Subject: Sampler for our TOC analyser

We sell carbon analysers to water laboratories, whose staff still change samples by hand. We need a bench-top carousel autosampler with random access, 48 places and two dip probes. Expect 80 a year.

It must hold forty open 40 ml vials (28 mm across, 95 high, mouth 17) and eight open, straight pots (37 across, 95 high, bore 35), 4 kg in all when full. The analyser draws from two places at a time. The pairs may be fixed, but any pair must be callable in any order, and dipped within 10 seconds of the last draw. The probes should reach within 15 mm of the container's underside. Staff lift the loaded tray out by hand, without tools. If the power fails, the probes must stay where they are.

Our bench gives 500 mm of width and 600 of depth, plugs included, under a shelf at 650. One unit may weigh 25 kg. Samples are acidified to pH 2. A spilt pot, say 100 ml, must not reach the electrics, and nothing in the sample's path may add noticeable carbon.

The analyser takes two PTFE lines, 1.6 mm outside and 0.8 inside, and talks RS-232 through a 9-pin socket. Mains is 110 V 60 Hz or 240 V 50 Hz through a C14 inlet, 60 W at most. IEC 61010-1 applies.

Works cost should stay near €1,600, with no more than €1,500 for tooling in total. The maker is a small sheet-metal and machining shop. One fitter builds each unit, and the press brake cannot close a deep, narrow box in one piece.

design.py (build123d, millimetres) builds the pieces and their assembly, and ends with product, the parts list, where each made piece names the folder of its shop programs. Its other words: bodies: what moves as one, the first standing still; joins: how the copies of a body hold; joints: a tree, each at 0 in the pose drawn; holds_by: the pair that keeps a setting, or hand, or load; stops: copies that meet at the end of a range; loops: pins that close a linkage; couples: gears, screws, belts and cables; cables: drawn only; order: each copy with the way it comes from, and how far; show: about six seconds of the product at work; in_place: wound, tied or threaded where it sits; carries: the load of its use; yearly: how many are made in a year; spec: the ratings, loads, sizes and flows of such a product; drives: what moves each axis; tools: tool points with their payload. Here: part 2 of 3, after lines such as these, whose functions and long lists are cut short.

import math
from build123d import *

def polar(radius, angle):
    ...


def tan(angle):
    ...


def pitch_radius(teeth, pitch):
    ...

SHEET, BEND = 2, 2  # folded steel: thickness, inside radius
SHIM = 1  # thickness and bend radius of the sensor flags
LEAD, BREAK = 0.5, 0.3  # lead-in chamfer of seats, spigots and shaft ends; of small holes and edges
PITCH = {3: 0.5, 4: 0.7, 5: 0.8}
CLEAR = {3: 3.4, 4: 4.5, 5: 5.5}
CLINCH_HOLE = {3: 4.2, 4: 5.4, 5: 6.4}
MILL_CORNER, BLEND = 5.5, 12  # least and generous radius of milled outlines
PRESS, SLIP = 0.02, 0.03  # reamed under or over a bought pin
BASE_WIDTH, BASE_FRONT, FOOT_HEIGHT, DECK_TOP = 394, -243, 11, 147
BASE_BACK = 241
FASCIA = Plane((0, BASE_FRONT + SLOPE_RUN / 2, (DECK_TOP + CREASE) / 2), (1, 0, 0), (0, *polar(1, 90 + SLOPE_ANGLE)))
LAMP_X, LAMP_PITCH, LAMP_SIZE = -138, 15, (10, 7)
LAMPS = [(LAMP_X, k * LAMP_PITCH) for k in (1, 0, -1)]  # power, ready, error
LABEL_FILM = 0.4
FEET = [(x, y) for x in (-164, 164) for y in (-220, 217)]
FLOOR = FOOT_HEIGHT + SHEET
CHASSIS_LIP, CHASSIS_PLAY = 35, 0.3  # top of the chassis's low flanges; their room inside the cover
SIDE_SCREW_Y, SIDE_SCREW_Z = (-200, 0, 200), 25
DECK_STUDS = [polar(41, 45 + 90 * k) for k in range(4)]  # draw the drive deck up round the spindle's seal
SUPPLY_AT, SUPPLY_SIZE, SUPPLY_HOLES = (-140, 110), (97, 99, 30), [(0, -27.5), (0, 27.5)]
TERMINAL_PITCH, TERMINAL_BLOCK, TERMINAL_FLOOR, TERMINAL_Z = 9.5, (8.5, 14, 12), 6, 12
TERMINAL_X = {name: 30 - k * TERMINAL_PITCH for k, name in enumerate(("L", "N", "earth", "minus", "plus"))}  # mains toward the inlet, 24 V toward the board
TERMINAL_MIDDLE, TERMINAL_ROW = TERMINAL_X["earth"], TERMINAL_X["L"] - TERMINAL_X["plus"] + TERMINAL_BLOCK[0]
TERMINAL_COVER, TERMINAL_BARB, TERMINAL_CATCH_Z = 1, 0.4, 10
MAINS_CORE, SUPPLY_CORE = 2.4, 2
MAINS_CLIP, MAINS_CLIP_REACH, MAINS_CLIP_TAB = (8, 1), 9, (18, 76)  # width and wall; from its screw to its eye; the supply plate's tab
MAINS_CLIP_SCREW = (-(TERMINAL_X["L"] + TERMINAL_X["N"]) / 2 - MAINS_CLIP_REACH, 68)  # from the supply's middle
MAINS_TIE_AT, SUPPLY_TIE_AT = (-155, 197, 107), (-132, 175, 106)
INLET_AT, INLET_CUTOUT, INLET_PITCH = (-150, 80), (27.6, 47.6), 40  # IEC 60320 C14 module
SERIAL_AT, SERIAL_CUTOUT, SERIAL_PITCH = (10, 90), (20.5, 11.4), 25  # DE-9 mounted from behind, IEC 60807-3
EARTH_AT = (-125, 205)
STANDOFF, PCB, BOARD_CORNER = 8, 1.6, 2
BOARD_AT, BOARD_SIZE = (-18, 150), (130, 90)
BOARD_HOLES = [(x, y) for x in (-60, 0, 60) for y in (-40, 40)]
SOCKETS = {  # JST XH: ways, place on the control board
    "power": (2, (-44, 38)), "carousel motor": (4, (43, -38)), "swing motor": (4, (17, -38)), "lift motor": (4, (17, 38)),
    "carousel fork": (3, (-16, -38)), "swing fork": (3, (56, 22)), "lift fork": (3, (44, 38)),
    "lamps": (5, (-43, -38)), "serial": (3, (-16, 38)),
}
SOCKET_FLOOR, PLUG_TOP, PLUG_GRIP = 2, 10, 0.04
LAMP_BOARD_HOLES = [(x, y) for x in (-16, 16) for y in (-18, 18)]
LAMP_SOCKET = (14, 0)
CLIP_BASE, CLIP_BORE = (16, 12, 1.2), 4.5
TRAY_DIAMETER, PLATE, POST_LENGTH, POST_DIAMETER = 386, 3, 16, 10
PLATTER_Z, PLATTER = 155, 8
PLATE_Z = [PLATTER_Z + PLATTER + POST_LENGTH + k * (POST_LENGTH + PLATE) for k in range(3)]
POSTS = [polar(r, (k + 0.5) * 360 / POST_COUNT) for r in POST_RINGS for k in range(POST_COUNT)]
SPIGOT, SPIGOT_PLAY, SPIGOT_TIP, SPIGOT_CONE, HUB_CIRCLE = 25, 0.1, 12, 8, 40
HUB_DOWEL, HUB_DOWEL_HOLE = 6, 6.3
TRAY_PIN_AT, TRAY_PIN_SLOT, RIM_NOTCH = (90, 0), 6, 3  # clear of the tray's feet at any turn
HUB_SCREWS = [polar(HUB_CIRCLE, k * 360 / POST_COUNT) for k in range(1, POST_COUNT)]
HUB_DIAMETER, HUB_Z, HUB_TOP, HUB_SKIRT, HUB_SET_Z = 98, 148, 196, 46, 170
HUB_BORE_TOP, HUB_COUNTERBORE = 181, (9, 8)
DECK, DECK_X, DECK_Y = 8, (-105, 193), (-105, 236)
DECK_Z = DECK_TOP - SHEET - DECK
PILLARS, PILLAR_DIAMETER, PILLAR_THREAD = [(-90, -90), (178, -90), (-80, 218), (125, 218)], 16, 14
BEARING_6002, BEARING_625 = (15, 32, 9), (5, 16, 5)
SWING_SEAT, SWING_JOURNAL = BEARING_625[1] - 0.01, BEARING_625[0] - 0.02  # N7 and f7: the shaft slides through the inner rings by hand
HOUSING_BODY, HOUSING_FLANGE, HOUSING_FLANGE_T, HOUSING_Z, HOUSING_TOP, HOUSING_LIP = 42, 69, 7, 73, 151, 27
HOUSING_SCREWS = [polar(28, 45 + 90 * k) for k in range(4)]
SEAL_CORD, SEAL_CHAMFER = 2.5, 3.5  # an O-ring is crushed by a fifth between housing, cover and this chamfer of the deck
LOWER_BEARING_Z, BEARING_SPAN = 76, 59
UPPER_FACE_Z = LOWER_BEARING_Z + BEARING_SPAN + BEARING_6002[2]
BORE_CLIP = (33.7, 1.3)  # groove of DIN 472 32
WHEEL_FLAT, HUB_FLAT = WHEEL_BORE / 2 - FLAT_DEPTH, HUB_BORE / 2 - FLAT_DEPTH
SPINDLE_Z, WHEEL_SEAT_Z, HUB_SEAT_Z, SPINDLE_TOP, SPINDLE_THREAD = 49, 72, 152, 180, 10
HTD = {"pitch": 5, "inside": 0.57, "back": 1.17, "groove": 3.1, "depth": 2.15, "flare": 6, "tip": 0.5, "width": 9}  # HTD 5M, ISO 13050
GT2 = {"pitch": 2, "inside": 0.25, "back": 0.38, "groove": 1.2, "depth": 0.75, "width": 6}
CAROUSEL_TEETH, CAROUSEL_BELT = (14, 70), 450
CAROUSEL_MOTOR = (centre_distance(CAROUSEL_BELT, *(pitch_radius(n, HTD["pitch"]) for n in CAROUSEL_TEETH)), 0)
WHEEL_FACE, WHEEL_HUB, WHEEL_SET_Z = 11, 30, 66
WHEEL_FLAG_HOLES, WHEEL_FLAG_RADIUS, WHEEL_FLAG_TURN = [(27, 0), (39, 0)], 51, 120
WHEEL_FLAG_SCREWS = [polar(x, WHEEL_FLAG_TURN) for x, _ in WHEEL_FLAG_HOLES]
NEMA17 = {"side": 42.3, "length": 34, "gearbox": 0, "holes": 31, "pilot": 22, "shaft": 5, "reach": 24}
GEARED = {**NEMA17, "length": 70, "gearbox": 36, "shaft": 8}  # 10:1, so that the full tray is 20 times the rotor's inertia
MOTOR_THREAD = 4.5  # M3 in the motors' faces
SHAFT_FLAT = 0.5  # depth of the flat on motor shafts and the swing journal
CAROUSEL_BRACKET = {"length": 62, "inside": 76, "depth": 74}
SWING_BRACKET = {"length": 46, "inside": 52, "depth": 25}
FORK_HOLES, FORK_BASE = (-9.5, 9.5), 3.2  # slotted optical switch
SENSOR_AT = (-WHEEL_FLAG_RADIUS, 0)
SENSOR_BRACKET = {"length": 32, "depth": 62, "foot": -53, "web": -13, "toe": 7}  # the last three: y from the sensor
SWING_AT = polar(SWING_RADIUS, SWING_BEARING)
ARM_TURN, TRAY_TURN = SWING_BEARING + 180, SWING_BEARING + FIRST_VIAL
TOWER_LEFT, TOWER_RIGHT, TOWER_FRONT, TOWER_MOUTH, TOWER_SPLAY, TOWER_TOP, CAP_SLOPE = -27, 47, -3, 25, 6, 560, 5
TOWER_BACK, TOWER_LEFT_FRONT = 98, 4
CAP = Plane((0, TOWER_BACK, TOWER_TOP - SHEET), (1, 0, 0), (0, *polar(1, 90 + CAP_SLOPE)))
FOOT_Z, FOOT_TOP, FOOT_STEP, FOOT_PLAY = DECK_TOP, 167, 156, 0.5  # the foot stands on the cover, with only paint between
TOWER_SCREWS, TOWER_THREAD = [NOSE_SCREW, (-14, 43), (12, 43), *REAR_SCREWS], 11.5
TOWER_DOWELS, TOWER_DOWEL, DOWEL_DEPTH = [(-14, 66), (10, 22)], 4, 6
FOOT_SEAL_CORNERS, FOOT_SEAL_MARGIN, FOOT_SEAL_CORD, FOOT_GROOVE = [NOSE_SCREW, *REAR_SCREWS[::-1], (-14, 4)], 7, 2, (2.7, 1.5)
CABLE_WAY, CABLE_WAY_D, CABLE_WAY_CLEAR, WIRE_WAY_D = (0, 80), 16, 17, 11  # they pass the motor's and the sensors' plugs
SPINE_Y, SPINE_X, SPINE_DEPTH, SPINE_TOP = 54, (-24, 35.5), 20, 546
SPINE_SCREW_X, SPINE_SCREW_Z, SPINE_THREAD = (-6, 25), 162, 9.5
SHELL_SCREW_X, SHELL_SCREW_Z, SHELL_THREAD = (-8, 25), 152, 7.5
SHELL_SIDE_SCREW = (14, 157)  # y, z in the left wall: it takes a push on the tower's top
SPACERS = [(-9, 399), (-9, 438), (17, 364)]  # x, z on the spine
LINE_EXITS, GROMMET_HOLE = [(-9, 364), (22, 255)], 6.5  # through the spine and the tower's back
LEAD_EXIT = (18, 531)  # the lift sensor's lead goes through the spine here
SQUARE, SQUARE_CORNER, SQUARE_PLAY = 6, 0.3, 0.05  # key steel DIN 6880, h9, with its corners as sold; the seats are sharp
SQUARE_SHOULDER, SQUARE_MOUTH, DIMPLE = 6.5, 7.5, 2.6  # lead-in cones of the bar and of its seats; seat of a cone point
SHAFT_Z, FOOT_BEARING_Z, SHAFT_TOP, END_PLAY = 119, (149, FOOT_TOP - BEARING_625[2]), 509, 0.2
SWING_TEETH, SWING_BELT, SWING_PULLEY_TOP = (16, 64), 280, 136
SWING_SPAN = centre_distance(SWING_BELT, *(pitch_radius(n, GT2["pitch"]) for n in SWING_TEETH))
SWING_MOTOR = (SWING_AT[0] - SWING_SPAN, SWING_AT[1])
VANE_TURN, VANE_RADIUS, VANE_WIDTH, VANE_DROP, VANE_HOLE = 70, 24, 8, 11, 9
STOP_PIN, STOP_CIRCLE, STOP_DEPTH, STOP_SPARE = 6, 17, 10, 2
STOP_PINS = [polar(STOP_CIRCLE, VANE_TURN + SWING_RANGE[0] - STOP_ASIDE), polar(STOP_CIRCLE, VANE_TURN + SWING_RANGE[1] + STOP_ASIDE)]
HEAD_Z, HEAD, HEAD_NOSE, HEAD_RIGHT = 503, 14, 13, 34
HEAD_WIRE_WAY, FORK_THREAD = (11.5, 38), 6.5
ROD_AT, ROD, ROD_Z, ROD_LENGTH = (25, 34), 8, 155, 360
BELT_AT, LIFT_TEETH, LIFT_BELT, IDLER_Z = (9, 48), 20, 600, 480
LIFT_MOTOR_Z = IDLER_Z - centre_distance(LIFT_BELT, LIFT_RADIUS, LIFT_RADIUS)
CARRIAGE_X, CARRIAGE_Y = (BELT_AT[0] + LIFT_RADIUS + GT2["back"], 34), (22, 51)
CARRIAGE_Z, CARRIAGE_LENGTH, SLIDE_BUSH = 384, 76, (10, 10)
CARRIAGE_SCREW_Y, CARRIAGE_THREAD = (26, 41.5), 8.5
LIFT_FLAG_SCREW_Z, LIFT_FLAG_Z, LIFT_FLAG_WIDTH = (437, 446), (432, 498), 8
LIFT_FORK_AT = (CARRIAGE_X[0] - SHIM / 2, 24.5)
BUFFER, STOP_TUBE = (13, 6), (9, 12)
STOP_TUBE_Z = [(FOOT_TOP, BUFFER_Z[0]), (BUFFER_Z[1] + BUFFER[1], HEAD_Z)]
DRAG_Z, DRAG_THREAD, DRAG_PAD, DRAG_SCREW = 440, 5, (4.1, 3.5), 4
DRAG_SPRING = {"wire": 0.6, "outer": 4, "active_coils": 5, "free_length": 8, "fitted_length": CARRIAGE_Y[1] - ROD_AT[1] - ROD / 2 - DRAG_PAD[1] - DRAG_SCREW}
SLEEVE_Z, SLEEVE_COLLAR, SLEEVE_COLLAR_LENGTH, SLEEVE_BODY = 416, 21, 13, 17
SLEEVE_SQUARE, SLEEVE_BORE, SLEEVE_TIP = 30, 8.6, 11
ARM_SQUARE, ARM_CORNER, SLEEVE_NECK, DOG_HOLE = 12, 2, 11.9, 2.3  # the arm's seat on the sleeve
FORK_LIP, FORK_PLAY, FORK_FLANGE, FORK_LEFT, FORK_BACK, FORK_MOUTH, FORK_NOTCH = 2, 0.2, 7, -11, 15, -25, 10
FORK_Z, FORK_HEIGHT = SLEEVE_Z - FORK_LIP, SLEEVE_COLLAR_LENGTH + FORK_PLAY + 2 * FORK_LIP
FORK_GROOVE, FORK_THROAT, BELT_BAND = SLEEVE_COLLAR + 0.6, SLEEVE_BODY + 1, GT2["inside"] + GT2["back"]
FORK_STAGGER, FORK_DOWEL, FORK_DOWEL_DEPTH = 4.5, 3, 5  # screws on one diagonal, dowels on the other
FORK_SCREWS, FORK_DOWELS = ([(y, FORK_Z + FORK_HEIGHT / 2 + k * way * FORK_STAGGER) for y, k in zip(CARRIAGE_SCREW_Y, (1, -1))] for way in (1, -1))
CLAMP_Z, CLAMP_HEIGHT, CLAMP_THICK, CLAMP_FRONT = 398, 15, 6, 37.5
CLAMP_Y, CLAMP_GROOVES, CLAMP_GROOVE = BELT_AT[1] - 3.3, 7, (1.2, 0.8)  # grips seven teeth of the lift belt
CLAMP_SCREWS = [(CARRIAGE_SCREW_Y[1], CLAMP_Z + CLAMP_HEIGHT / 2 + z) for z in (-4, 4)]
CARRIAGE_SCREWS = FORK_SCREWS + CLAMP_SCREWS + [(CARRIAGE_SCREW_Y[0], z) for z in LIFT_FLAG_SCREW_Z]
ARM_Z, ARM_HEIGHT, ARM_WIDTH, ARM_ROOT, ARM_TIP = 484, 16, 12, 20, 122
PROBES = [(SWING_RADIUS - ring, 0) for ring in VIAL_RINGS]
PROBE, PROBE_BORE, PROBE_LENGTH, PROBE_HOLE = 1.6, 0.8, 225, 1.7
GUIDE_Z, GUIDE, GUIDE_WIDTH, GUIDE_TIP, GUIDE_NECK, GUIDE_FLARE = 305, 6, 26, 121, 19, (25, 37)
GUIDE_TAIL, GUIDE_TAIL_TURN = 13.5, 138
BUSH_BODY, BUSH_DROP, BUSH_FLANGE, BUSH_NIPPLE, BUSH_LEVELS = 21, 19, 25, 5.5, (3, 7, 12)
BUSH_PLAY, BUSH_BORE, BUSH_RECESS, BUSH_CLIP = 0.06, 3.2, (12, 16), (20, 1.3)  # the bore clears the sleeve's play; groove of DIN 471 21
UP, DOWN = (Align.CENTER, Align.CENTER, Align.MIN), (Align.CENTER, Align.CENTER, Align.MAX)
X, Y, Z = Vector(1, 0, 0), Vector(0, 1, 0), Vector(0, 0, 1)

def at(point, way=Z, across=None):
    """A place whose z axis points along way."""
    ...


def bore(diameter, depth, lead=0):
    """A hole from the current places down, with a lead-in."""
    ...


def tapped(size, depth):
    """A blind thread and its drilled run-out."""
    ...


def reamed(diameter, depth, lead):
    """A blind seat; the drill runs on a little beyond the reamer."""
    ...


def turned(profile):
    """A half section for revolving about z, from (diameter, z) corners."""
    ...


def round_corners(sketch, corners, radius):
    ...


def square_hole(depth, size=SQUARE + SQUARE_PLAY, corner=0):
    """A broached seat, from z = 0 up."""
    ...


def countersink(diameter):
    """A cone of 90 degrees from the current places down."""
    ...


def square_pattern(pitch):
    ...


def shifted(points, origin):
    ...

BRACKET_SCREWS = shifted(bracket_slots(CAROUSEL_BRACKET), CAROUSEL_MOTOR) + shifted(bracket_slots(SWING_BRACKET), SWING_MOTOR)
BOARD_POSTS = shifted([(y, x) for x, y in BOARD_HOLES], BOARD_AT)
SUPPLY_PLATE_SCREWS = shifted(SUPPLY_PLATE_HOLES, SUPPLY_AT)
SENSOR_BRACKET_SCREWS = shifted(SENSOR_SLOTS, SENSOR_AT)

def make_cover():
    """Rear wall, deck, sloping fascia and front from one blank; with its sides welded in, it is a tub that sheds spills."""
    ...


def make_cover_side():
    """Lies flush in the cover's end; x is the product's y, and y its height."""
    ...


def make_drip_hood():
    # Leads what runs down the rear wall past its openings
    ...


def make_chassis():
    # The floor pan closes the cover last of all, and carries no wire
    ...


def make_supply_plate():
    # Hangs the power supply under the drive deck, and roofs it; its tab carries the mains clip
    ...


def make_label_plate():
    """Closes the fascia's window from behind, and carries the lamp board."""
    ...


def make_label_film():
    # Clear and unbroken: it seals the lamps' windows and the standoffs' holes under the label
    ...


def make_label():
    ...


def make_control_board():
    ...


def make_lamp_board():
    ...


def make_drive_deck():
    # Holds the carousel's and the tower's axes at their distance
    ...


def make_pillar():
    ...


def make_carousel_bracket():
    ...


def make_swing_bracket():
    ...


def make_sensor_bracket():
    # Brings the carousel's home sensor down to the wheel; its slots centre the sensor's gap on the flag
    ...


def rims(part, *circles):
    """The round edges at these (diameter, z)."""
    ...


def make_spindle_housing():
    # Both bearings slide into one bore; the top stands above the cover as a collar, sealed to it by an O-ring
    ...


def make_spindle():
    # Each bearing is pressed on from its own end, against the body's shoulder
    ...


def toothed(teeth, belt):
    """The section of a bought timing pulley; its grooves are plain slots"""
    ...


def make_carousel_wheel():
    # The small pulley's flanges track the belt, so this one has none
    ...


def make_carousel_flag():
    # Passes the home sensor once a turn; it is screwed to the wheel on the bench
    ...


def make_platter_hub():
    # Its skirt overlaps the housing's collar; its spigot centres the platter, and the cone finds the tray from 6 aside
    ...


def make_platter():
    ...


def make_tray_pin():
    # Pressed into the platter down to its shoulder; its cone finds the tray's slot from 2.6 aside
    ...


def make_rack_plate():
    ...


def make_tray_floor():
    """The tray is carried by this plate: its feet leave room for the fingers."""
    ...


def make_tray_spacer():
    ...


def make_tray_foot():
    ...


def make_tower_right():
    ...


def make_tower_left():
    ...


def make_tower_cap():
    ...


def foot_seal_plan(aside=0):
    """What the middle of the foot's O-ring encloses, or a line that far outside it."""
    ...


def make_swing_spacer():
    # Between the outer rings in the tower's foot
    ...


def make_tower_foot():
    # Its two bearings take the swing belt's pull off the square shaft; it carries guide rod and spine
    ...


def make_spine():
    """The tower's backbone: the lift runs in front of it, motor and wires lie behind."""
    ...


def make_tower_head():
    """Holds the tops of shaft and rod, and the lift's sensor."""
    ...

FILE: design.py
def make_guide_plate():
    """Swings with the shaft, and steadies the probes' tips."""
    neck, wide = GUIDE_NECK / 2, GUIDE_WIDTH / 2
    flare = [(GUIDE_FLARE[0], neck), (GUIDE_FLARE[1], wide)]
    with BuildPart() as plate:
        with BuildSketch() as plan:
            side = [(0, neck), *flare, (GUIDE_TIP - GUIDE_WIDTH, wide), (GUIDE_TIP + neck, neck)]
            Polygon(*[(x, -y) for x, y in side], *side[::-1], align=None)
            round_corners(plan, [(GUIDE_TIP + neck, s * neck) for s in (-1, 1)], neck)
            with Locations(polar(GUIDE_TAIL / 2, GUIDE_TAIL_TURN)):
                SlotCenterToCenter(GUIDE_TAIL, GUIDE_NECK, rotation=GUIDE_TAIL_TURN)
            round_corners(plan, [(x, s * y) for x, y in side[1:4] for s in (-1, 1)] + [(neck * tan(90 - GUIDE_TAIL_TURN / 2), neck)], BLEND)
        extrude(amount=GUIDE)
        square_hole(GUIDE)
        with Locations(at((0, 0, 0), -Z)):
            countersink(SQUARE_MOUTH)
        with Locations([(*p, GUIDE) for p in PROBES]):
            bore(BUSH_BODY, GUIDE, LEAD)
        with Locations(at((0, -neck, GUIDE / 2), -Y)):
            bore(3, neck)
    return plate.part


def make_guide_bush():
    flange, cone, top = BUSH_LEVELS
    body = BUSH_BODY - BUSH_PLAY
    with BuildPart() as bush:
        revolve(turned([(0, -BUSH_DROP), (body, -BUSH_DROP), (body, 0), (BUSH_FLANGE, 0), (BUSH_FLANGE, flange), (BUSH_NIPPLE, cone), (BUSH_NIPPLE, top), (0, top)]), Axis.Z)
        chamfer(rims(bush, (body, -BUSH_DROP), (BUSH_NIPPLE, top)), LEAD)
        with Locations((0, 0, -GUIDE - BUSH_CLIP[1])):
            add(make_ring(BUSH_CLIP[0], BUSH_BODY, BUSH_CLIP[1]), mode=Mode.SUBTRACT)
        with Locations((0, 0, top)):
            bore(BUSH_BORE, top + BUSH_DROP, LEAD)
        with Locations(at((0, 0, -BUSH_DROP), -Z)):
            bore(*BUSH_RECESS)
    return bush.part


# ---- Lift


def make_carriage():
    (left, right), (front, back) = CARRIAGE_X, CARRIAGE_Y
    with BuildPart() as carriage:
        with Locations((left, front, 0)):
            Box(right - left, back - front, CARRIAGE_LENGTH, align=Align.MIN)
        with Locations((*ROD_AT, CARRIAGE_LENGTH), at((*ROD_AT, 0), -Z)):
            bore(SLIDE_BUSH[0], CARRIAGE_LENGTH, LEAD)
        with Locations([at((left, y, z - CARRIAGE_Z), -X) for y, z in CARRIAGE_SCREWS]):
            tapped(3, CARRIAGE_THREAD)
        with Locations([at((left, y, z - CARRIAGE_Z), -X) for y, z in FORK_DOWELS]):
            reamed(FORK_DOWEL + SLIP, FORK_DOWEL_DEPTH, BREAK)
        with Locations(at((ROD_AT[0], back, DRAG_Z - CARRIAGE_Z), Y)):
            bore(5, DRAG_THREAD)
            bore(5 - PITCH[5], back - ROD_AT[1])
    return carriage.part


def make_drag_pad():
    with BuildPart() as pad:
        Cylinder(DRAG_PAD[0] / 2, DRAG_PAD[1], align=UP)
        chamfer(rims(pad, (DRAG_PAD[0], 0)), BREAK)
    return pad.part


def make_drag_spring():
    return make_ring(DRAG_SPRING["outer"] - 2 * DRAG_SPRING["wire"], DRAG_SPRING["outer"], DRAG_SPRING["fitted_length"])


def make_lower_stop_tube():
    """Stands on the tower's foot and carries the lower buffer, which stops the fork 3 above the guide plate."""
    return make_ring(*STOP_TUBE, STOP_TUBE_Z[0][1] - STOP_TUBE_Z[0][0])


def make_upper_stop_tube():
    """Backs the upper buffer against the tower's head."""
    return make_ring(*STOP_TUBE, STOP_TUBE_Z[1][1] - STOP_TUBE_Z[1][0])


def lift_fork_plan():
    right, back = CARRIAGE_X[0], CLAMP_Y
    flange = right - FORK_FLANGE
    with BuildSketch() as plan:
        Polygon((FORK_LEFT, FORK_LEFT * tan(FORK_MOUTH)), (right, right * tan(FORK_MOUTH)), (right, back), (flange, back), (flange, FORK_BACK), (FORK_LEFT, FORK_BACK), align=None)
        round_corners(plan, [(flange, FORK_BACK), (FORK_LEFT, FORK_BACK)], MILL_CORNER)
    return plan.sketch


def make_lift_fork():
    """Holds the sleeve's collar between two lips; it is dowelled and screwed to the carriage."""
    right = CARRIAGE_X[0]
    with BuildPart() as fork:
        extrude(lift_fork_plan(), FORK_HEIGHT)
        with Locations((0, 0, FORK_HEIGHT)):
            bore(FORK_NOTCH, FORK_HEIGHT)
            bore(FORK_THROAT, FORK_HEIGHT - FORK_LIP)
        with Locations((0, 0, FORK_HEIGHT - FORK_LIP)):
            bore(FORK_GROOVE, FORK_HEIGHT - 2 * FORK_LIP)
        with Locations([at((right, y, z - FORK_Z), X) for y, z in FORK_SCREWS]):
            bore(CLEAR[3], FORK_FLANGE)
        with Locations([at((right, y, z - FORK_Z), X) for y, z in FORK_DOWELS]):
            bore(FORK_DOWEL - PRESS, FORK_FLANGE, BREAK)
    return fork.part


def make_belt_clamp():
    right, back = CARRIAGE_X[0], CARRIAGE_Y[1]
    with BuildPart() as clamp:
        with Locations((right - CLAMP_THICK, CLAMP_FRONT, 0)):
            Box(CLAMP_THICK, back - CLAMP_FRONT, CLAMP_HEIGHT, align=Align.MIN)
        with Locations((right - BELT_BAND, CLAMP_Y, 0)):
            Box(BELT_BAND, back - CLAMP_Y, CLAMP_HEIGHT, align=Align.MIN, mode=Mode.SUBTRACT)
        with BuildSketch(Plane.YZ.offset(right)):
            with Locations((back, CLAMP_HEIGHT / 2)), GridLocations(0, GT2["pitch"], 1, CLAMP_GROOVES):
                SlotOverall(2 * (back - CLAMP_Y), CLAMP_GROOVE[0])
        extrude(amount=-BELT_BAND - CLAMP_GROOVE[1], mode=Mode.SUBTRACT)
        with Locations([at((right, y, z - CLAMP_Z), X) for y, z in CLAMP_SCREWS]):
            bore(CLEAR[3], CLAMP_THICK)
    return clamp.part


def make_lift_flag():
    # Darkens the home sensor while the probes are up
    length = LIFT_FLAG_Z[1] - LIFT_FLAG_Z[0]
    with BuildPart() as flag:
        with BuildSketch():
            RectangleRounded(length, LIFT_FLAG_WIDTH, 1, align=(Align.MIN, Align.CENTER))
            with Locations([(z - LIFT_FLAG_Z[0], 0) for z in LIFT_FLAG_SCREW_Z]):
                Circle(CLEAR[3] / 2, mode=Mode.SUBTRACT)
        extrude(amount=SHIM)
    return flag.part


def make_sleeve():
    """Square in its foot, where it runs on the shaft; higher up a round bore clears the corners. Its square neck carries the arm."""
    shoulder = ARM_Z - SLEEVE_Z
    top = shoulder + ARM_HEIGHT
    with BuildPart() as sleeve:
        revolve(turned([
            (0, 0), (SLEEVE_COLLAR, 0), (SLEEVE_COLLAR, SLEEVE_COLLAR_LENGTH), (SLEEVE_BODY, SLEEVE_COLLAR_LENGTH),
            (SLEEVE_BODY, top - (SLEEVE_BODY - SLEEVE_TIP) / 2), (SLEEVE_TIP, top), (0, top),
        ]), Axis.Z)
        chamfer(rims(sleeve, (SLEEVE_COLLAR, SLEEVE_COLLAR_LENGTH)), LEAD)
        with BuildSketch(Plane.XY.offset(shoulder)):
            Circle(SLEEVE_COLLAR / 2)
            RectangleRounded(SLEEVE_NECK, SLEEVE_NECK, ARM_CORNER, mode=Mode.SUBTRACT)
        extrude(amount=ARM_HEIGHT, mode=Mode.SUBTRACT)
        with Locations((0, 0, top)):
            bore(SLEEVE_BORE, top - SLEEVE_SQUARE)
        square_hole(top)
        with Locations(at((0, 0, 0), -Z)):
            countersink(SQUARE_MOUTH)
        with Locations(at((-SLEEVE_NECK / 2, 0, top - ARM_HEIGHT / 2), -X)):
            bore(DOG_HOLE, SLEEVE_NECK / 2)
    return sleeve.part


def make_arm():
    with BuildPart() as arm:
        with BuildSketch() as plan:
            with Locations((ARM_TIP / 2, 0)):
                SlotCenterToCenter(ARM_TIP, ARM_WIDTH)
            Circle(ARM_ROOT / 2)
            round_corners(plan, [(ARM_ROOT / 2, s * ARM_WIDTH / 2) for s in (-1, 1)], BLEND)
        extrude(amount=ARM_HEIGHT)
        square_hole(ARM_HEIGHT, ARM_SQUARE, ARM_CORNER)
        with Locations([(*p, ARM_HEIGHT) for p in PROBES]):
            bore(PROBE_HOLE, ARM_HEIGHT, LEAD)
        with Locations([at((x, ARM_WIDTH / 2, ARM_HEIGHT / 2), Y) for x, _ in PROBES]):
            bore(3, ARM_WIDTH / 2)
        with Locations(at((-ARM_ROOT / 2, 0, ARM_HEIGHT / 2), -X)):
            bore(3, ARM_ROOT / 2)
    return arm.part


def make_probe():
    with BuildPart() as probe:
        Cylinder(PROBE / 2, PROBE_LENGTH, align=UP)
        Hole(PROBE_BORE / 2)
    return probe.part


# ---- Bought parts, to their catalogue sizes


def hexagon(across_flats, z, height, mode=Mode.ADD):
    with BuildSketch(Plane.XY.offset(z)) as outline:
        RegularPolygon(across_flats / 2, 6, major_radius=False)
    extrude(outline.sketch, height, mode=mode)


def make_screw(kind, size, length):
    """Cap (ISO 4762), button (ISO 7380), countersunk (ISO 10642) or set screw (ISO 4026)."""
    head, high, key = {
        "cap": {3: (5.5, 3, 2.5), 4: (7, 4, 3), 5: (8.5, 5, 4)},
        "button": {3: (5.7, 1.65, 2), 4: (7.6, 2.2, 2.5), 5: (9.5, 2.75, 3)},
        "countersunk": {4: (8.96, 0, 2.5), 5: (11.2, 0, 3)},
        "set": {3: (3, 0, 1.5), 4: (4, 0, 2), 5: (5, 0, 2.5)},
    }[kind][size]
    crown = {
        "cap": [(size, 0), (head, 0), (head, 0.9 * high), (0.9 * head, high)],
        "button": [(size, 0), (head, 0), (head, 0.15 * high), (0.9 * head, 0.4 * high), (0.41 * head, high)],
        "countersunk": [(size, (size - head) / 2), (head, 0)],
        "set": [(size, 0)],
    }[kind]
    with BuildPart() as screw:
        revolve(turned([(0, -length), (0.76 * size, -length), (size, 0.12 * size - length), *crown, (0, high)]), Axis.Z)
        hexagon(key, high, -0.4 * size, Mode.SUBTRACT)
    return screw.part


def make_dog_screw():
    """ISO 4028 M3x5: four of thread, one of dog."""
    with BuildPart() as screw:
        revolve(turned([(0, -5), (2, -5), (2, -4), (3, -4), (3, 0), (0, 0)]), Axis.Z)
        hexagon(1.5, 0, -1.2, Mode.SUBTRACT)
    return screw.part


def make_cone_screw():
    """ISO 4027 M3x6; z = 0 is its top."""
    with BuildPart() as screw:
        revolve(turned([(0, -6), (0.6, -6), (3, -4.8), (3, 0), (0, 0)]), Axis.Z)
        hexagon(1.5, 0, -1.2, Mode.SUBTRACT)
    return screw.part


def make_o_ring(inside, cord):
    with BuildPart() as ring:
        Torus((inside + cord) / 2, cord / 2)
    return ring.part


def make_foot_seal():
    """An O-ring of 94 x 2, as it lies in its groove."""
    path = foot_seal_plan().wire()
    with BuildPart() as ring:
        with BuildSketch(Plane(path @ 0, z_dir=path % 0)):
            Circle(FOOT_SEAL_CORD / 2)
        sweep(path=path)
    return ring.part


def make_nut(size, across_flats, height):
    with BuildPart() as nut:
        hexagon(across_flats, 0, height)
        Hole(size / 2)
    return nut.part


def make_ring(inside, outside, height):
    """Washers, tubes, buffers and pressed-in standoffs."""
    with BuildPart() as ring:
        Cylinder(outside / 2, height, align=UP)
        Hole(inside / 2)
    return ring.part


def make_pin(diameter, length):
    with BuildPart() as pin:
        Cylinder(diameter / 2, length, align=UP)
        chamfer(pin.edges().filter_by(GeomType.CIRCLE), 0.1 * diameter)
    return pin.part


def make_clinch_nut(size):
    body, high = {3: (6.3, 1.5), 4: (7.9, 2), 5: (8.7, 2)}[size]
    with BuildPart() as nut:
        revolve(turned([(size, -0.9), (CLINCH_HOLE[size], -0.9), (CLINCH_HOLE[size], 0), (body, 0), (body, high), (size, high)]), Axis.Z)
    return nut.part


def make_stud(size, length):
    with BuildPart() as stud:
        Cylinder(size / 2, length, align=UP)
        chamfer(rims(stud, (size, length)), 0.12 * size)
    return stud.part


def make_bearing(size):
    """Inner and outer ring; the seals go with the outer."""
    inside, outside, width = size
    shoulder = inside + 0.32 * (outside - inside)
    seal = outside - 0.3 * (outside - inside)
    race = [(shoulder, 0.7 * width), (shoulder - 1.5, 0.7 * width), (shoulder - 1.5, 0.3 * width), (shoulder, 0.3 * width)]
    balls = [(d + 0.1, z - math.copysign(0.02, z - width / 2)) for d, z in race]
    with BuildPart() as inner:
        revolve(turned([(inside, 0), (inside, width), (shoulder, width), *race, (shoulder, 0)]), Axis.Z)
    with BuildPart() as outer:
        revolve(turned([(shoulder + 0.1, 0.3), (seal, 0.3), (seal, 0), (outside, 0), (outside, width), (seal, width), (seal, width - 0.3), (shoulder + 0.1, width - 0.3), *balls]), Axis.Z)
    return inner.part, outer.part


def make_circlip(inside, outside, thickness, lug_circle):
    with BuildPart() as clip:
        with BuildSketch():
            Circle(outside / 2)
            Circle(inside / 2, mode=Mode.SUBTRACT)
            lugs = [(lug_circle / 2, -3), (lug_circle / 2, 3)]
            with Locations(lugs):
                Circle(1.9)
                Circle(0.8, mode=Mode.SUBTRACT)
            Rectangle(outside, 2.6, align=(Align.MIN, Align.CENTER), mode=Mode.SUBTRACT)
        extrude(amount=thickness)
    return clip.part


def make_stepper(size):
    """Case and shaft: the flange lies at z = 0, the shaft points up, the lead leaves toward +x."""
    side, length, shaft, front = size["side"], size["length"], size["shaft"], size["gearbox"] + 8
    with BuildPart() as stator:
        for top, bottom, corner in ((0, front, 3.5), (front, length - 9, 6), (length - 9, length, 3.5)):
            with BuildSketch(Plane.XY.offset(-top)) as outline:
                Rectangle(side, side)
                chamfer(outline.vertices(), corner)
            extrude(amount=top - bottom)
        Cylinder(size["pilot"] / 2, 1.6, align=UP)
        with Locations((side / 2, 0, 4.5 - length)):
            Box(6, 10, 6)
        with Locations(square_pattern(size["holes"])):
            bore(3, MOTOR_THREAD)
        with Locations((0, 0, 1.6)):
            bore(shaft + 0.1, 6)
        with Locations((0, 0, -4)):
            bore(0.6 * side + 0.4, length - 8)
    with BuildPart() as rotor:
        with Locations((0, 0, -4.1)):
            Cylinder(0.3 * side, length - 8.2, align=DOWN)
            Cylinder(shaft / 2, size["reach"] + 4.1, align=UP)
        with Locations((shaft / 2 - SHAFT_FLAT, 0, 3)):
            Box(shaft, shaft, size["reach"], align=(Align.MIN, Align.CENTER, Align.MIN), mode=Mode.SUBTRACT)
    return stator.part, rotor.part


PULLEY_FLANGE, PULLEY_HUB, BELT_PLAY = 1, 8, 0.5
PULLEYS = {  # teeth, belt, flange, hub, bore, set screw
    "carousel pinion": (CAROUSEL_TEETH[0], HTD, 26, 18, GEARED["shaft"], 4),
    "swing pinion": (SWING_TEETH[0], GT2, 13, 13, NEMA17["shaft"], 3),
    "swing pulley": (SWING_TEETH[1], GT2, 44, 18, BEARING_625[0], 4),
    "lift pulley": (LIFT_TEETH, GT2, 16, 16, NEMA17["shaft"], 3),
    "idler": (LIFT_TEETH, GT2, 18, 0, 8.1, 0),
}


def make_pulley(teeth, belt, flange, hub, hole, screw):
    """The belt's middle lies at z = 0, the hub above it, its set screw toward +x."""
    half = belt["width"] / 2 + BELT_PLAY
    with BuildPart() as pulley:
        extrude(toothed(teeth, belt), half, both=True)
        with Locations((0, 0, half), at((0, 0, -half), -Z)):
            Cylinder(flange / 2, PULLEY_FLANGE, align=UP)
        if hub:
            with Locations((0, 0, half + PULLEY_FLANGE)):
                Cylinder(hub / 2, PULLEY_HUB, align=UP)
            with Locations(at((hub / 2, 0, set_screw_height(belt)), X)):
                bore(screw, hub / 2)
        Hole(hole / 2)
    return pulley.part


def set_screw_height(belt):
    return belt["width"] / 2 + BELT_PLAY + PULLEY_FLANGE + PULLEY_HUB / 2


def make_belt(teeth, belt, span):
    """An endless timing belt round a pulley at the origin and another at x = span."""
    # Its teeth, which lie in the grooves, are not drawn
    first, second = (pitch_radius(n, belt["pitch"]) for n in teeth)
    lean = math.degrees(math.acos((first - second) / span))
    with BuildPart() as loop:
        for offset, mode in ((belt["back"], Mode.ADD), (-belt["inside"], Mode.SUBTRACT)):
            near = [polar(first + offset, a) for a in (lean, 180, -lean)]
            far = shifted([polar(second + offset, a) for a in (-lean, 0, lean)], (span, 0))
            with BuildSketch():
                with BuildLine():
                    ThreePointArc(near)
                    Line(near[2], far[0])
                    ThreePointArc(far)
                    Line(far[2], near[0])
                make_face()
            extrude(amount=belt["width"] / 2, both=True, mode=mode)
    return loop.part


def make_optical_fork():
    with BuildPart() as fork:
        with BuildSketch():
            SlotOverall(24.6, 6.4)
        extrude(amount=FORK_BASE)
        with Locations((-3.9, 0, 0), (3.9, 0, 0)):
            Box(4.6, 6.4, 10.8, align=UP)
        with Locations([(x, 0) for x in FORK_HOLES]):
            Hole(1.65)
    return fork.part


def make_rubber_foot():
    with BuildPart() as foot:
        revolve(turned([(4.3, 0), (4.3, -5), (9, -5), (9, -FOOT_HEIGHT), (15, -FOOT_HEIGHT), (17, 1 - FOOT_HEIGHT), (19, 0)]), Axis.Z)
    return foot.part


def make_grommet(hole, seat=GROMMET_HOLE):
    lip = seat + 1.5
    with BuildPart() as grommet:
        revolve(turned([(hole, -1), (lip, -1), (lip, 0), (seat, 0), (seat, SHEET), (lip, SHEET), (lip, SHEET + 1), (hole, SHEET + 1)]), Axis.Z)
    return grommet.part


def make_split_bush(hole, seat, flange, height, length):
    # It opens to go round leads that have their plugs on; the slit is not drawn
    with BuildPart() as bush:
        revolve(turned([(hole, height), (flange - 2, height), (flange, height - 1), (flange, 0), (seat + 0.2, 0), (seat + 0.2, -length), (hole, -length)]), Axis.Z)
    return bush.part


CLIP_EYE = (0, 0, CLIP_BASE[2] + CLIP_BORE / 2)
MAINS_CLIP_EYE = (-MAINS_CLIP_REACH, 0, MAINS_CORE + MAINS_CLIP[1])


def make_cable_clip():
    """The lead runs along x."""
    with BuildPart() as clip:
        Box(*CLIP_BASE, align=UP)
        with Locations(at(CLIP_EYE, X)):
            Cylinder(CLIP_BORE / 2 + 1, 6)
            Cylinder(CLIP_BORE / 2, 6, mode=Mode.SUBTRACT)
        with Locations(CLIP_EYE):
            Box(6, 1.6, CLIP_BORE, align=UP, mode=Mode.SUBTRACT)
    return clip.part


def make_mains_clip():
    """A P-clip as its screw shuts it: the screw stands at the origin, and the cores run along y."""
    width, wall = MAINS_CLIP
    with BuildPart() as clip:
        with Locations((-MAINS_CLIP_REACH, 0, 0)):
            Box(MAINS_CLIP_REACH + width / 2, width, 2 * wall, align=(Align.MIN, Align.CENTER, Align.MIN))
        with Locations(at(MAINS_CLIP_EYE, Y)):
            Cylinder(MAINS_CORE + wall, width)
            Cylinder(MAINS_CORE, width, mode=Mode.SUBTRACT)
        Hole(CLEAR[3] / 2)
    return clip.part


def make_cable_tie(core):
    """Drawn tight round two cores that run along z, side by side in x; its tail is cut off."""
    with BuildPart() as tie:
        with BuildSketch():
            SlotCenterToCenter(core, core + 2)
            with Locations((0, core / 2)):
                Rectangle(4.5, 4, align=(Align.CENTER, Align.MIN))
            SlotCenterToCenter(core, core, mode=Mode.SUBTRACT)
        extrude(amount=2.5 / 2, both=True)
    return tie.part


def make_terminal_cover():
    """Clips over the wired terminals, in the supply's coordinates; the wires leave through its comb."""
    wall, front, half = TERMINAL_COVER, SUPPLY_SIZE[1] / 2, TERMINAL_ROW / 2
    _, depth, height = TERMINAL_BLOCK
    top, tip = TERMINAL_FLOOR + height, TERMINAL_CATCH_Z - 2
    with BuildPart() as cover:
        with Locations((TERMINAL_MIDDLE, front + wall, top)):
            Box(TERMINAL_ROW + 2 * wall, depth + wall, wall, align=(Align.CENTER, Align.MAX, Align.MIN))
            Box(TERMINAL_ROW, wall, height - wall, align=(Align.CENTER, Align.MAX, Align.MAX))
        with Locations([(x, front, TERMINAL_Z + 2) for x in TERMINAL_X.values()]):
            Box(5, 2 * wall, height, align=DOWN, mode=Mode.SUBTRACT)
        with BuildSketch(Plane.XZ.shift_origin((TERMINAL_MIDDLE, 0, 0)).offset(depth / 2 - front)):
            Polygon((half, top), (half, TERMINAL_CATCH_Z), (half - TERMINAL_BARB, TERMINAL_CATCH_Z), (half, tip), (half + wall, tip), (half + wall, top), align=None)
            mirror(about=Plane.YZ)
        extrude(amount=depth / 2 - wall, both=True)
    return cover.part


def make_supply():
    width, length, height = SUPPLY_SIZE
    row = length / 2 - TERMINAL_BLOCK[1] / 2
    with BuildPart() as supply:
        Box(width, length, height, align=UP)
        with Locations((0, length / 2, TERMINAL_FLOOR)):
            Box(width - 4, 2 * TERMINAL_BLOCK[1], height, align=UP, mode=Mode.SUBTRACT)
        with Locations([(x, row, TERMINAL_FLOOR) for x in TERMINAL_X.values()]):
            Box(*TERMINAL_BLOCK, align=UP)
        with Locations([(x, row, TERMINAL_FLOOR + TERMINAL_BLOCK[2]) for x in TERMINAL_X.values()]):
            bore(6, 2)
        with Locations([(TERMINAL_MIDDLE + s * TERMINAL_ROW / 2, row, TERMINAL_CATCH_Z) for s in (-1, 1)]):
            Box(1, TERMINAL_BLOCK[1], 2.5, align=DOWN, mode=Mode.SUBTRACT)  # catches of the terminal cover
        with Locations((0, -8, height)), GridLocations(9, 24, 9, 3):
            Box(4, 18, 1, align=DOWN, mode=Mode.SUBTRACT)
        with Locations([at((*p, 0), -Z) for p in SUPPLY_HOLES]):
            bore(3, 5)
    return supply.part


INLET_TABS = {"L": (7, 10), "N": (-7, 10), "earth": (0, -14)}
INLET_DEPTH = 30


def make_inlet():
    """Seen from outside: rocker switch, fuse drawer, C14 inlet."""
    with BuildPart() as inlet:
        with BuildSketch():
            RectangleRounded(31, 52, 2)
            SlotOverall(INLET_PITCH + 10, 12)
        extrude(amount=3)
        with BuildSketch():
            RectangleRounded(INLET_CUTOUT[0] - 0.4, INLET_CUTOUT[1] - 0.4, 1.5)
        extrude(amount=-20)
        with BuildSketch(Plane.XY.offset(3)) as mouth:
            with Locations((0, -13)):
                Rectangle(24, 16.5)
            chamfer(mouth.vertices().group_by(Axis.Y)[0], 4.5)
        extrude(amount=-16, mode=Mode.SUBTRACT)
        with Locations((-7, -11, -13), (7, -11, -13), (0, -15, -13)):
            Box(2, 4, 13, align=UP)
        with Locations((0, 16, 3)):
            Box(19, 12, 3, align=UP)
        with Locations((0, 2.5, 3)):
            Box(23, 8, 1, align=UP)
        with Locations([(*p, -20) for p in INLET_TABS.values()]):
            Box(4, 7, INLET_DEPTH - 20, align=DOWN)  # insulated receptacles
        with GridLocations(INLET_PITCH, 0, 2, 1):
            Hole(CLEAR[3] / 2)
    return inlet.part


def make_serial_socket():
    with BuildPart() as socket:
        with BuildSketch():
            RectangleRounded(30.8, 12.5, 1)
        extrude(amount=-3)
        with BuildSketch() as shell:
            Trapezoid(16.9, 8, 80, rotation=180)
            fillet(shell.vertices(), 2)
        extrude(amount=6)
        Box(19, 10, 10, align=DOWN)
        with Locations([(2.77 * (k - (n - 1) / 2), y, 6) for n, y in ((5, 1.42), (4, -1.42)) for k in range(n)]):
            bore(1.1, 5)
        with GridLocations(SERIAL_PITCH, 0, 2, 1):
            Hole(1.5)
    return socket.part


def make_hex_post(across_flats, height, hole, depth):
    """With an M3 stud below."""
    with BuildPart() as post:
        hexagon(across_flats, 0, height)
        Cylinder(1.5, 6, align=DOWN)
        with Locations((0, 0, height)):
            bore(hole, depth)
    return post.part


def plug_outline(ways, grip=0):
    """JST XH: the rib keys the plug."""
    with BuildSketch() as outline:
        Rectangle(2.5 * ways + 0.8 - grip, 4.1 - grip)
        with Locations((0, -2.3)):
            Rectangle(1.2, 1.1)
    return outline.sketch


def make_socket(ways):
    with BuildPart() as socket:
        Box(2.5 * ways + 2.4, 5.7, 7, align=UP)
        extrude(Plane.XY.offset(SOCKET_FLOOR) * plug_outline(ways, PLUG_GRIP), 7, mode=Mode.SUBTRACT)
    return socket.part


def make_plug(ways):
    with BuildPart() as plug:
        extrude(Plane.XY.offset(SOCKET_FLOOR) * plug_outline(ways), PLUG_TOP - SOCKET_FLOOR)
        with Locations((0, 0, PLUG_TOP)):
            Box(2.5 * ways + 2.3, 4.1, 1, align=DOWN)
    return plug.part


LUG, LUG_REACH, LUG_RISE = 0.8, 17, 2.2


def make_earth_lug():
    with BuildPart() as lug:
        with BuildSketch():
            Circle(4)
            Rectangle(11, 4, align=(Align.MIN, Align.CENTER))
        extrude(amount=LUG)
        with Locations(at((LUG_REACH, 0, LUG_RISE), X)):
            Cylinder(2, 9, align=DOWN)
        Hole(2.15)
    return lug.part


def make_lamp():
    with BuildPart() as lamp:
        Box(*LAMP_SIZE, STANDOFF, align=UP)
    return lamp.part


# ---- Places in the product

CAROUSEL = Rot(0, 0, TRAY_TURN)
SPINDLE = CAROUSEL * Rot(0, 0, 180)
TOWER = Pos(*SWING_AT)
SWING = TOWER * Rot(0, 0, ARM_TURN)
REAR = at((0, BASE_BACK, 0), Y, -X)  # the rear wall seen from behind
INLET, SERIAL = (REAR * Pos(-x, z) for x, z in (INLET_AT, SERIAL_AT))
SUPPLY = at((*SUPPLY_AT, DECK_Z - SHEET), -Z, -X)
CLIP_POST = at((*shifted([MAINS_CLIP_SCREW], SUPPLY_AT)[0], DECK_Z - SHEET), -Z, -X)
MAINS_CLIP_AT = CLIP_POST * Pos(0, 0, STANDOFF)
PANEL = Location(FASCIA) * Pos(0, 0, -SHEET)  # the label plate's face
LAMP_BOARD_AT = PANEL * Pos(*LAMPS[1], -STANDOFF - PCB)
LAMP_SOCKET_AT = LAMP_BOARD_AT * Pos(*LAMP_SOCKET) * Rot(180, 0, 90)
BOARD = at((*BOARD_AT, DECK_Z - STANDOFF), -Z, Y)

SOCKET_AT = {name: BOARD * Pos(*place, PCB) for name, (_, place) in SOCKETS.items()}
CAROUSEL_FACE_Z = DECK_Z - CAROUSEL_BRACKET["depth"] + SHEET
CAROUSEL_BELT_Z = SPINDLE_Z + WHEEL_FACE / 2
SWING_FACE_Z = DECK_Z - SWING_BRACKET["depth"]
SWING_BELT_Z = SWING_PULLEY_TOP - PULLEY_FLANGE - BELT_PLAY - GT2["width"] / 2
CAROUSEL_STEPPER = at((*CAROUSEL_MOTOR, CAROUSEL_FACE_Z), -Z, -X)
SWING_STEPPER = at((*SWING_MOTOR, SWING_FACE_Z), Z, -X)
MOTOR_PLATE = TOWER * at((BELT_AT[0], SPINE_Y + 2 * SHEET, LIFT_MOTOR_Z), -Y)
LIFT_STEPPER = MOTOR_PLATE * Rot(0, 0, -90)
CAROUSEL_PINION = at((*CAROUSEL_MOTOR, CAROUSEL_BELT_Z), -Z, -X)
SWING_PINION = at((*SWING_MOTOR, SWING_BELT_Z), -Z, -X)
SWING_PULLEY = SWING * at((0, 0, SWING_BELT_Z), -Z)
LIFT_PULLEY = TOWER * at((*BELT_AT, LIFT_MOTOR_Z), -Y, -X)
IDLER = TOWER * at((*BELT_AT, IDLER_Z), -Y)
IDLER_CORE = 11
FORKS = [
    at((*SENSOR_AT, DECK_Z - SENSOR_BRACKET["depth"]), -Z),
    TOWER * Rot(0, 0, VANE_TURN) * Pos(VANE_RADIUS, 0, FOOT_TOP),
    TOWER * at((*LIFT_FORK_AT, HEAD_Z), -Z),
]
DRAG = TOWER * at((ROD_AT[0], ROD_AT[1] + ROD / 2, DRAG_Z), Y)
CONE_TIP = SQUARE / 2 - DIMPLE / 2 + 0.3
EARTH_STUD = at((*EARTH_AT, DECK_TOP - SHEET), -Z, -X)
EARTH_NUT, EARTH_WASHER = 3.2, 0.8
LUGS = [  # from the inlet, under a nut of its own; to the supply's earth; to its 24 V minus
    EARTH_STUD * Pos(0, 0, EARTH_WASHER),
    EARTH_STUD * Pos(0, 0, EARTH_WASHER + LUG + EARTH_NUT) * Rot(0, 0, -45),
    EARTH_STUD * Pos(0, 0, EARTH_WASHER + 2 * LUG + EARTH_NUT) * Rot(0, 0, -90),
]
CLIPS = {
    "lamps, front": at((-124, -130, DECK_TOP - SHEET), -Z, Y), "lamps": at((-82, 10, DECK_Z), -Z, Y), "carousel motor": at((42, 66, DECK_Z), -Z, -X),
    "lift motor": at((75, 200, DECK_Z), -Z, -X), "carousel fork": at((-58, 36, DECK_Z), -Z, Y), "lift fork": TOWER * at((-13.5, SPINE_Y + SHEET, 310), Y, -Z),
    "sensor bracket": at((SENSOR_AT[0] - 4, SENSOR_BRACKET["web"] + SHEET, 106), Y, Z),
}
SIDES = [(s, y) for s in (-1, 1) for y in SIDE_SCREW_Y]
SPACER_LENGTH = TOWER_BACK - SPINE_Y - 2 * SHEET


def set_screw(place, tip, length, height=0):
    """On the +x side of a place, its tip at that radius."""
    return place * at((tip + length, 0, height), X)


if __name__ == "__main__":
    button = {(d, n): make_screw("button", d, n) for d, n in ((3, 5), (3, 6), (3, 8), (4, 6), (4, 8), (4, 10), (5, 12), (5, 16))}
    cap = {(d, n): make_screw("cap", d, n) for d, n in ((3, 8), (3, 12), (3, 14), (4, 8), (5, 14), (5, 16), (5, 18))}
    grub = {(d, n): make_screw("set", d, n) for d, n in ((3, 4), (3, 5), (4, 5), (4, 6), (5, 4), (5, 8))}
    sunk_4, sunk_5, tray_screw = make_screw("countersunk", 4, 14), make_screw("countersunk", 5, 16), make_screw("cap", 3, 50)
    clinch = {d: make_clinch_nut(d) for d in PITCH}
    standoff, nut_4, lug = make_ring(3, CLINCH_HOLE[3], STANDOFF), make_nut(4, 7, EARTH_NUT), make_earth_lug()
    inner_6002, outer_6002 = make_bearing(BEARING_6002)
    inner_625, outer_625 = make_bearing(BEARING_625)
    geared_stator, geared_rotor = make_stepper(GEARED)
    stator, rotor = make_stepper(NEMA17)
    socket = {n: make_socket(n) for n in (2, 3, 4, 5)}
    plug = {n: make_plug(n) for n in socket}
    ways = {n: [SOCKET_AT[name] for name in SOCKETS if SOCKETS[name][0] == n] for n in socket}
    ways[5].append(LAMP_SOCKET_AT)
    foot, pillar, rack, spacer, tray_foot = make_rubber_foot(), make_pillar(), make_rack_plate(), make_tray_spacer(), make_tray_foot()
    fork, lamp, grommet, bush, probe = make_optical_fork(), make_lamp(), make_grommet(4), make_guide_bush(), make_probe()
    cover_side, stud, cone_screw = make_cover_side(), make_stud(4, 16), make_cone_screw()

    assembly = Compound(children=[
        Location() * make_chassis(),  # Chassis-1
        *[Pos(*p, FLOOR) * clinch[4] for p in FEET],  # Foot nut
        *[Pos(*p, FOOT_HEIGHT) * foot for p in FEET],  # Rubber foot
        *[at((*p, FOOT_HEIGHT - 5), -Z) * button[4, 10] for p in FEET],  # Foot screw
        *[at((s * (BASE_WIDTH / 2 - 2 * SHEET - CHASSIS_PLAY), y, SIDE_SCREW_Z), X * -s) * clinch[4] for s, y in SIDES],  # Side nut
        *[place * make_cable_clip() for place in CLIPS.values()],  # Cable clip
        Pos(*SUPPLY_AT, DECK_Z - SHEET) * make_supply_plate(),  # Supply plate-1
        *[at((*p, DECK_Z - SHEET), -Z) * cap[4, 8] for p in SUPPLY_PLATE_SCREWS],  # Supply plate screw
        SUPPLY * make_supply(),  # Power supply-1
        *[Pos(*p, DECK_Z) * button[3, 5] for p in shifted(SUPPLY_HOLES, SUPPLY_AT)],  # Supply screw
        SUPPLY * make_terminal_cover(),  # Terminal cover-1
        CLIP_POST * at((0, 0, -SHEET), -Z) * clinch[3],  # Clip nut-1
        CLIP_POST * make_hex_post(5.5, STANDOFF, 3, 6),  # Clip post-1
        MAINS_CLIP_AT * make_mains_clip(),  # Mains clip-1
        MAINS_CLIP_AT * Pos(0, 0, 2 * MAINS_CLIP[1]) * button[3, 6],  # Clip screw-1
        Pos(MAINS_TIE_AT) * make_cable_tie(MAINS_CORE),  # Mains tie-1
        Pos(SUPPLY_TIE_AT) * make_cable_tie(SUPPLY_CORE),  # Supply tie-1
        INLET * make_inlet(),  # Mains inlet-1
        *[INLET * at((s * INLET_PITCH / 2, 0, -SHEET), -Z) * clinch[3] for s in (-1, 1)],  # Inlet nut
        *[INLET * Pos(s * INLET_PITCH / 2, 0, 3) * button[3, 8] for s in (-1, 1)],  # Inlet screw
        SERIAL * Pos(0, 0, -SHEET) * make_serial_socket(),  # Serial socket-1
        *[SERIAL * Pos(s * SERIAL_PITCH / 2, 0) * make_hex_post(4.75, 4, 2.8, 3.4) for s in (-1, 1)],  # Jack post
        EARTH_STUD * Pos(0, 0, -SHEET) * stud,  # Earth stud-1
        *[LUGS[k] * Pos(0, 0, z) * make_ring(4.3, 8, EARTH_WASHER) for k, z in ((0, -EARTH_WASHER), (2, LUG))],  # Earth washer
        *[place * lug for place in LUGS],  # Earth lug
        *[LUGS[k] * Pos(0, 0, z) * nut_4 for k, z in ((0, LUG), (2, LUG + EARTH_WASHER))],  # Earth nut
        *[at((*p, DECK_Z), -Z) * make_hex_post(5.5, STANDOFF, 3, 6) for p in BOARD_POSTS],  # Board standoff
        BOARD * make_control_board(),  # Control board-1
        *[BOARD * Pos(*p, PCB) * button[3, 6] for p in BOARD_HOLES],  # Board screw
        *[place * socket[2] for place in ways[2]],  # Power socket
        *[place * plug[2] for place in ways[2]],  # Power plug
        *[place * socket[3] for place in ways[3]],  # Signal socket
        *[place * plug[3] for place in ways[3]],  # Signal plug
        *[place * socket[4] for place in ways[4]],  # Motor socket
        *[place * plug[4] for place in ways[4]],  # Motor plug
        *[place * socket[5] for place in ways[5]],  # Lamp socket
        *[place * plug[5] for place in ways[5]],  # Lamp plug

        Location() * make_cover(),  # Cover-1
        *[Location(Plane.YZ.offset(x)) * cover_side for x in (-BASE_WIDTH / 2, BASE_WIDTH / 2 - SHEET)],  # Cover side
        Pos(0, BASE_BACK) * make_drip_hood(),  # Drip hood-1
        *[at((s * BASE_WIDTH / 2, y, SIDE_SCREW_Z), X * s) * button[4, 8] for s, y in SIDES],  # Side screw
        *[at((*p, DECK_TOP), -Z) * stud for p in DECK_STUDS],  # Deck stud
        *[at((*p, DECK_Z), -Z) * nut_4 for p in DECK_STUDS],  # Deck nut
        PANEL * Pos(0, 0, -SHEET) * make_label_plate(),  # Label plate-1
        PANEL * make_label_film(),  # Label film-1
        PANEL * Pos(0, 0, LABEL_FILM) * make_label(),  # Label-1
        *[PANEL * at((*p, 0), -Z) * standoff for p in shifted(LAMP_BOARD_HOLES, LAMPS[1])],  # Lamp standoff
        LAMP_BOARD_AT * make_lamp_board(),  # Lamp board-1
        *[LAMP_BOARD_AT * at((*p, 0), -Z) * button[3, 6] for p in LAMP_BOARD_HOLES],  # Lamp board screw
        *[PANEL * Pos(*p, -STANDOFF) * lamp for p in LAMPS[:2]],  # Green lamp
        PANEL * Pos(*LAMPS[2], -STANDOFF) * lamp,  # Red lamp-1

        Pos(0, 0, DECK_Z) * make_drive_deck(),  # Drive deck-1
        *[Pos(*p, FLOOR) * pillar for p in PILLARS],  # Pillar
        *[Pos(*p, DECK_Z + DECK) * sunk_5 for p in PILLARS],  # Deck screw
        *[at((*p, FOOT_HEIGHT), -Z) * button[5, 12] for p in PILLARS],  # Pillar screw
        Pos(0, 0, HOUSING_Z) * make_spindle_housing(),  # Spindle housing-1
        *[at((*p, DECK_Z - HOUSING_FLANGE_T), -Z) * cap[5, 14] for p in HOUSING_SCREWS],  # Housing screw
        Pos(0, 0, DECK_Z + DECK - 0.4 * SEAL_CORD) * make_o_ring(HOUSING_BODY, SEAL_CORD),  # Housing seal-1
        *[Pos(0, 0, LOWER_BEARING_Z + k * BEARING_SPAN) * outer_6002 for k in (0, 1)],  # Spindle bearing outer
        *[Pos(0, 0, LOWER_BEARING_Z + k * BEARING_SPAN) * inner_6002 for k in (0, 1)],  # Spindle bearing inner
        Pos(0, 0, UPPER_FACE_Z) * make_circlip(28, BORE_CLIP[0], 1.2, 27),  # Bore circlip-1
        SPINDLE * Pos(0, 0, SPINDLE_Z) * make_spindle(),  # Spindle-1
        SPINDLE * Pos(0, 0, SPINDLE_Z) * make_carousel_wheel(),  # Carousel wheel-1
        set_screw(SPINDLE, WHEEL_FLAT, 8, WHEEL_SET_Z) * grub[5, 8],  # Wheel set screw-1
        SPINDLE * Pos(0, 0, SPINDLE_Z + WHEEL_FACE) * Rot(0, 0, WHEEL_FLAG_TURN) * make_carousel_flag(),  # Carousel flag-1
        *[SPINDLE * Pos(*p, SPINDLE_Z + WHEEL_FACE + SHIM) * button[3, 6] for p in WHEEL_FLAG_SCREWS],  # Carousel flag screw
        Pos(*CAROUSEL_MOTOR, DECK_Z) * make_carousel_bracket(),  # Carousel bracket-1
        CAROUSEL_STEPPER * geared_stator,  # Carousel stator-1
        CAROUSEL_STEPPER * geared_rotor,  # Carousel rotor-1
        *[CAROUSEL_STEPPER * Pos(*p, SHEET) * button[3, 6] for p in square_pattern(GEARED["holes"])],  # Carousel motor screw
        CAROUSEL_PINION * make_pulley(*PULLEYS["carousel pinion"]),  # Carousel pinion-1
        set_screw(CAROUSEL_PINION, GEARED["shaft"] / 2 - SHAFT_FLAT, 5, set_screw_height(HTD)) * grub[4, 5],  # Carousel pinion screw-1
        Pos(0, 0, CAROUSEL_BELT_Z) * make_belt(CAROUSEL_TEETH[::-1], HTD, CAROUSEL_MOTOR[0]),  # Carousel belt-1
        Pos(*SWING_MOTOR, DECK_Z) * make_swing_bracket(),  # Swing bracket-1
        SWING_STEPPER * stator,  # Swing stator-1
        SWING_STEPPER * rotor,  # Swing rotor-1
        *[SWING_STEPPER * Pos(*p, SHEET) * button[3, 6] for p in square_pattern(NEMA17["holes"])],  # Swing motor screw
        SWING_PINION * make_pulley(*PULLEYS["swing pinion"]),  # Swing pinion-1
        set_screw(SWING_PINION, NEMA17["shaft"] / 2 - SHAFT_FLAT, 4, set_screw_height(GT2)) * grub[3, 4],  # Swing pinion screw-1
        SWING_PULLEY * make_pulley(*PULLEYS["swing pulley"]),  # Swing pulley-1
        set_screw(SWING_PULLEY, SWING_JOURNAL / 2 - SHAFT_FLAT, 6, set_screw_height(GT2)) * grub[4, 6],  # Swing pulley screw-1
        Pos(*SWING_MOTOR, SWING_BELT_Z) * make_belt(SWING_TEETH, GT2, SWING_SPAN),  # Swing belt-1
        *[at((*p, DECK_Z - SHEET), -Z) * cap[4, 8] for p in BRACKET_SCREWS],  # Bracket screw
        Pos(*SENSOR_AT, DECK_Z) * make_sensor_bracket(),  # Sensor bracket-1
        *[FORKS[0] * at((x, 0, -SHEET), -Z) * clinch[3] for x in FORK_HOLES],  # Sensor nut
        *[at((*p, DECK_Z - SHEET), -Z) * cap[4, 8] for p in SENSOR_BRACKET_SCREWS],  # Sensor bracket screw
        *[place * fork for place in FORKS],  # Optical fork
        *[place * Pos(x, 0, FORK_BASE) * cap[3, 8] for place in FORKS for x in FORK_HOLES],  # Sensor screw

        CAROUSEL * Pos(0, 0, HUB_Z) * make_platter_hub(),  # Platter hub-1
        set_screw(SPINDLE, HUB_FLAT, 6, HUB_SET_Z) * grub[4, 6],  # Hub set screw-1
        Pos(0, 0, HUB_TOP - HUB_COUNTERBORE[1]) * cap[5, 16],  # Hub screw-1
        CAROUSEL * Pos(HUB_CIRCLE, 0, HUB_Z) * make_pin(HUB_DOWEL, 14),  # Hub dowel-1
        CAROUSEL * Pos(*TRAY_PIN_AT, PLATTER_Z + PLATTER) * make_tray_pin(),  # Tray pin-1
        CAROUSEL * Pos(0, 0, PLATTER_Z) * make_platter(),  # Platter-1
        *[CAROUSEL * Pos(*p, PLATTER_Z + PLATTER) * sunk_4 for p in HUB_SCREWS],  # Platter screw
        *[CAROUSEL * Pos(*p, PLATTER_Z + PLATTER) * tray_foot for p in POSTS],  # Tray foot
        CAROUSEL * Pos(0, 0, PLATE_Z[0]) * make_tray_floor(),  # Tray floor-1
        *[CAROUSEL * Pos(*p, z + PLATE) * spacer for z in PLATE_Z[:2] for p in POSTS],  # Tray spacer
        *[CAROUSEL * Pos(0, 0, z) * rack for z in PLATE_Z[1:]],  # Rack plate
        *[CAROUSEL * Pos(*p, PLATE_Z[2] + PLATE) * tray_screw for p in POSTS],  # Tray screw

        TOWER * Pos(0, 0, FOOT_Z + FOOT_GROOVE[1] / 2) * make_foot_seal(),  # Foot seal-1
        TOWER * Pos(0, 0, FOOT_Z) * make_tower_foot(),  # Tower foot-1
        *[TOWER * Pos(*p, DECK_Z) * make_pin(TOWER_DOWEL, 16) for p in TOWER_DOWELS],  # Tower dowel
        *[TOWER * at((*p, DECK_Z), -Z) * cap[5, 18] for p in TOWER_SCREWS],  # Tower screw
        *[TOWER * Pos(*p, FOOT_TOP - STOP_DEPTH) * make_pin(STOP_PIN, 28) for p in STOP_PINS],  # Stop pin
        TOWER * Pos(*CABLE_WAY, FOOT_STEP) * make_split_bush(8, CABLE_WAY_D, 20, 2, 20),  # Wire bush-1
        TOWER * make_spine(),  # Spine-1
        *[TOWER * at((x, SPINE_Y + SHEET, z), Y) * button[4, 10] for z in (SPINE_SCREW_Z, HEAD_Z + HEAD / 2) for x in SPINE_SCREW_X],  # Spine screw
        *[TOWER * at((x, SPINE_Y, z), Y) * grommet for x, z in LINE_EXITS],  # Grommet
        TOWER * at((LEAD_EXIT[0], SPINE_Y, LEAD_EXIT[1]), Y) * make_grommet(3, WIRE_WAY_D),  # Lead grommet-1
        *[TOWER * at((x, SPINE_Y + SHEET, z), Y) * make_nut(4, 7, SPACER_LENGTH) for x, z in SPACERS],  # Shell spacer
        *[TOWER * at((x, y, z), way) * button[4, 8] for y, way in ((SPINE_Y, -Y), (TOWER_BACK, Y)) for x, z in SPACERS],  # Spacer screw
        TOWER * Pos(0, 0, HEAD_Z) * make_tower_head(),  # Tower head-1
        TOWER * Pos(*HEAD_WIRE_WAY, HEAD_Z + HEAD) * make_split_bush(3, WIRE_WAY_D, 22, 5, 8),  # Head bush-1
        TOWER * make_tower_right(),  # Tower right-1
        TOWER * make_tower_left(),  # Tower left-1
        TOWER * Location(CAP) * make_tower_cap(),  # Tower cap-1
        *[TOWER * at((x, TOWER_BACK, SHELL_SCREW_Z), Y) * button[3, 8] for x in SHELL_SCREW_X],  # Shell screw
        TOWER * at((TOWER_LEFT, *SHELL_SIDE_SCREW), -X) * button[4, 8],  # Shell side screw-1
        *[TOWER * at((x, TOWER_BACK, z), -Y) * make_grommet(PROBE - 0.1) for x, z in LINE_EXITS],  # Line grommet
        *[TOWER * Pos(0, 0, z) * outer_625 for z in (*FOOT_BEARING_Z, HEAD_Z)],  # Swing bearing outer
        *[TOWER * Pos(0, 0, z) * inner_625 for z in (*FOOT_BEARING_Z, HEAD_Z)],  # Swing bearing inner
        TOWER * Pos(0, 0, FOOT_BEARING_Z[0] + BEARING_625[2]) * make_swing_spacer(),  # Swing spacer-1
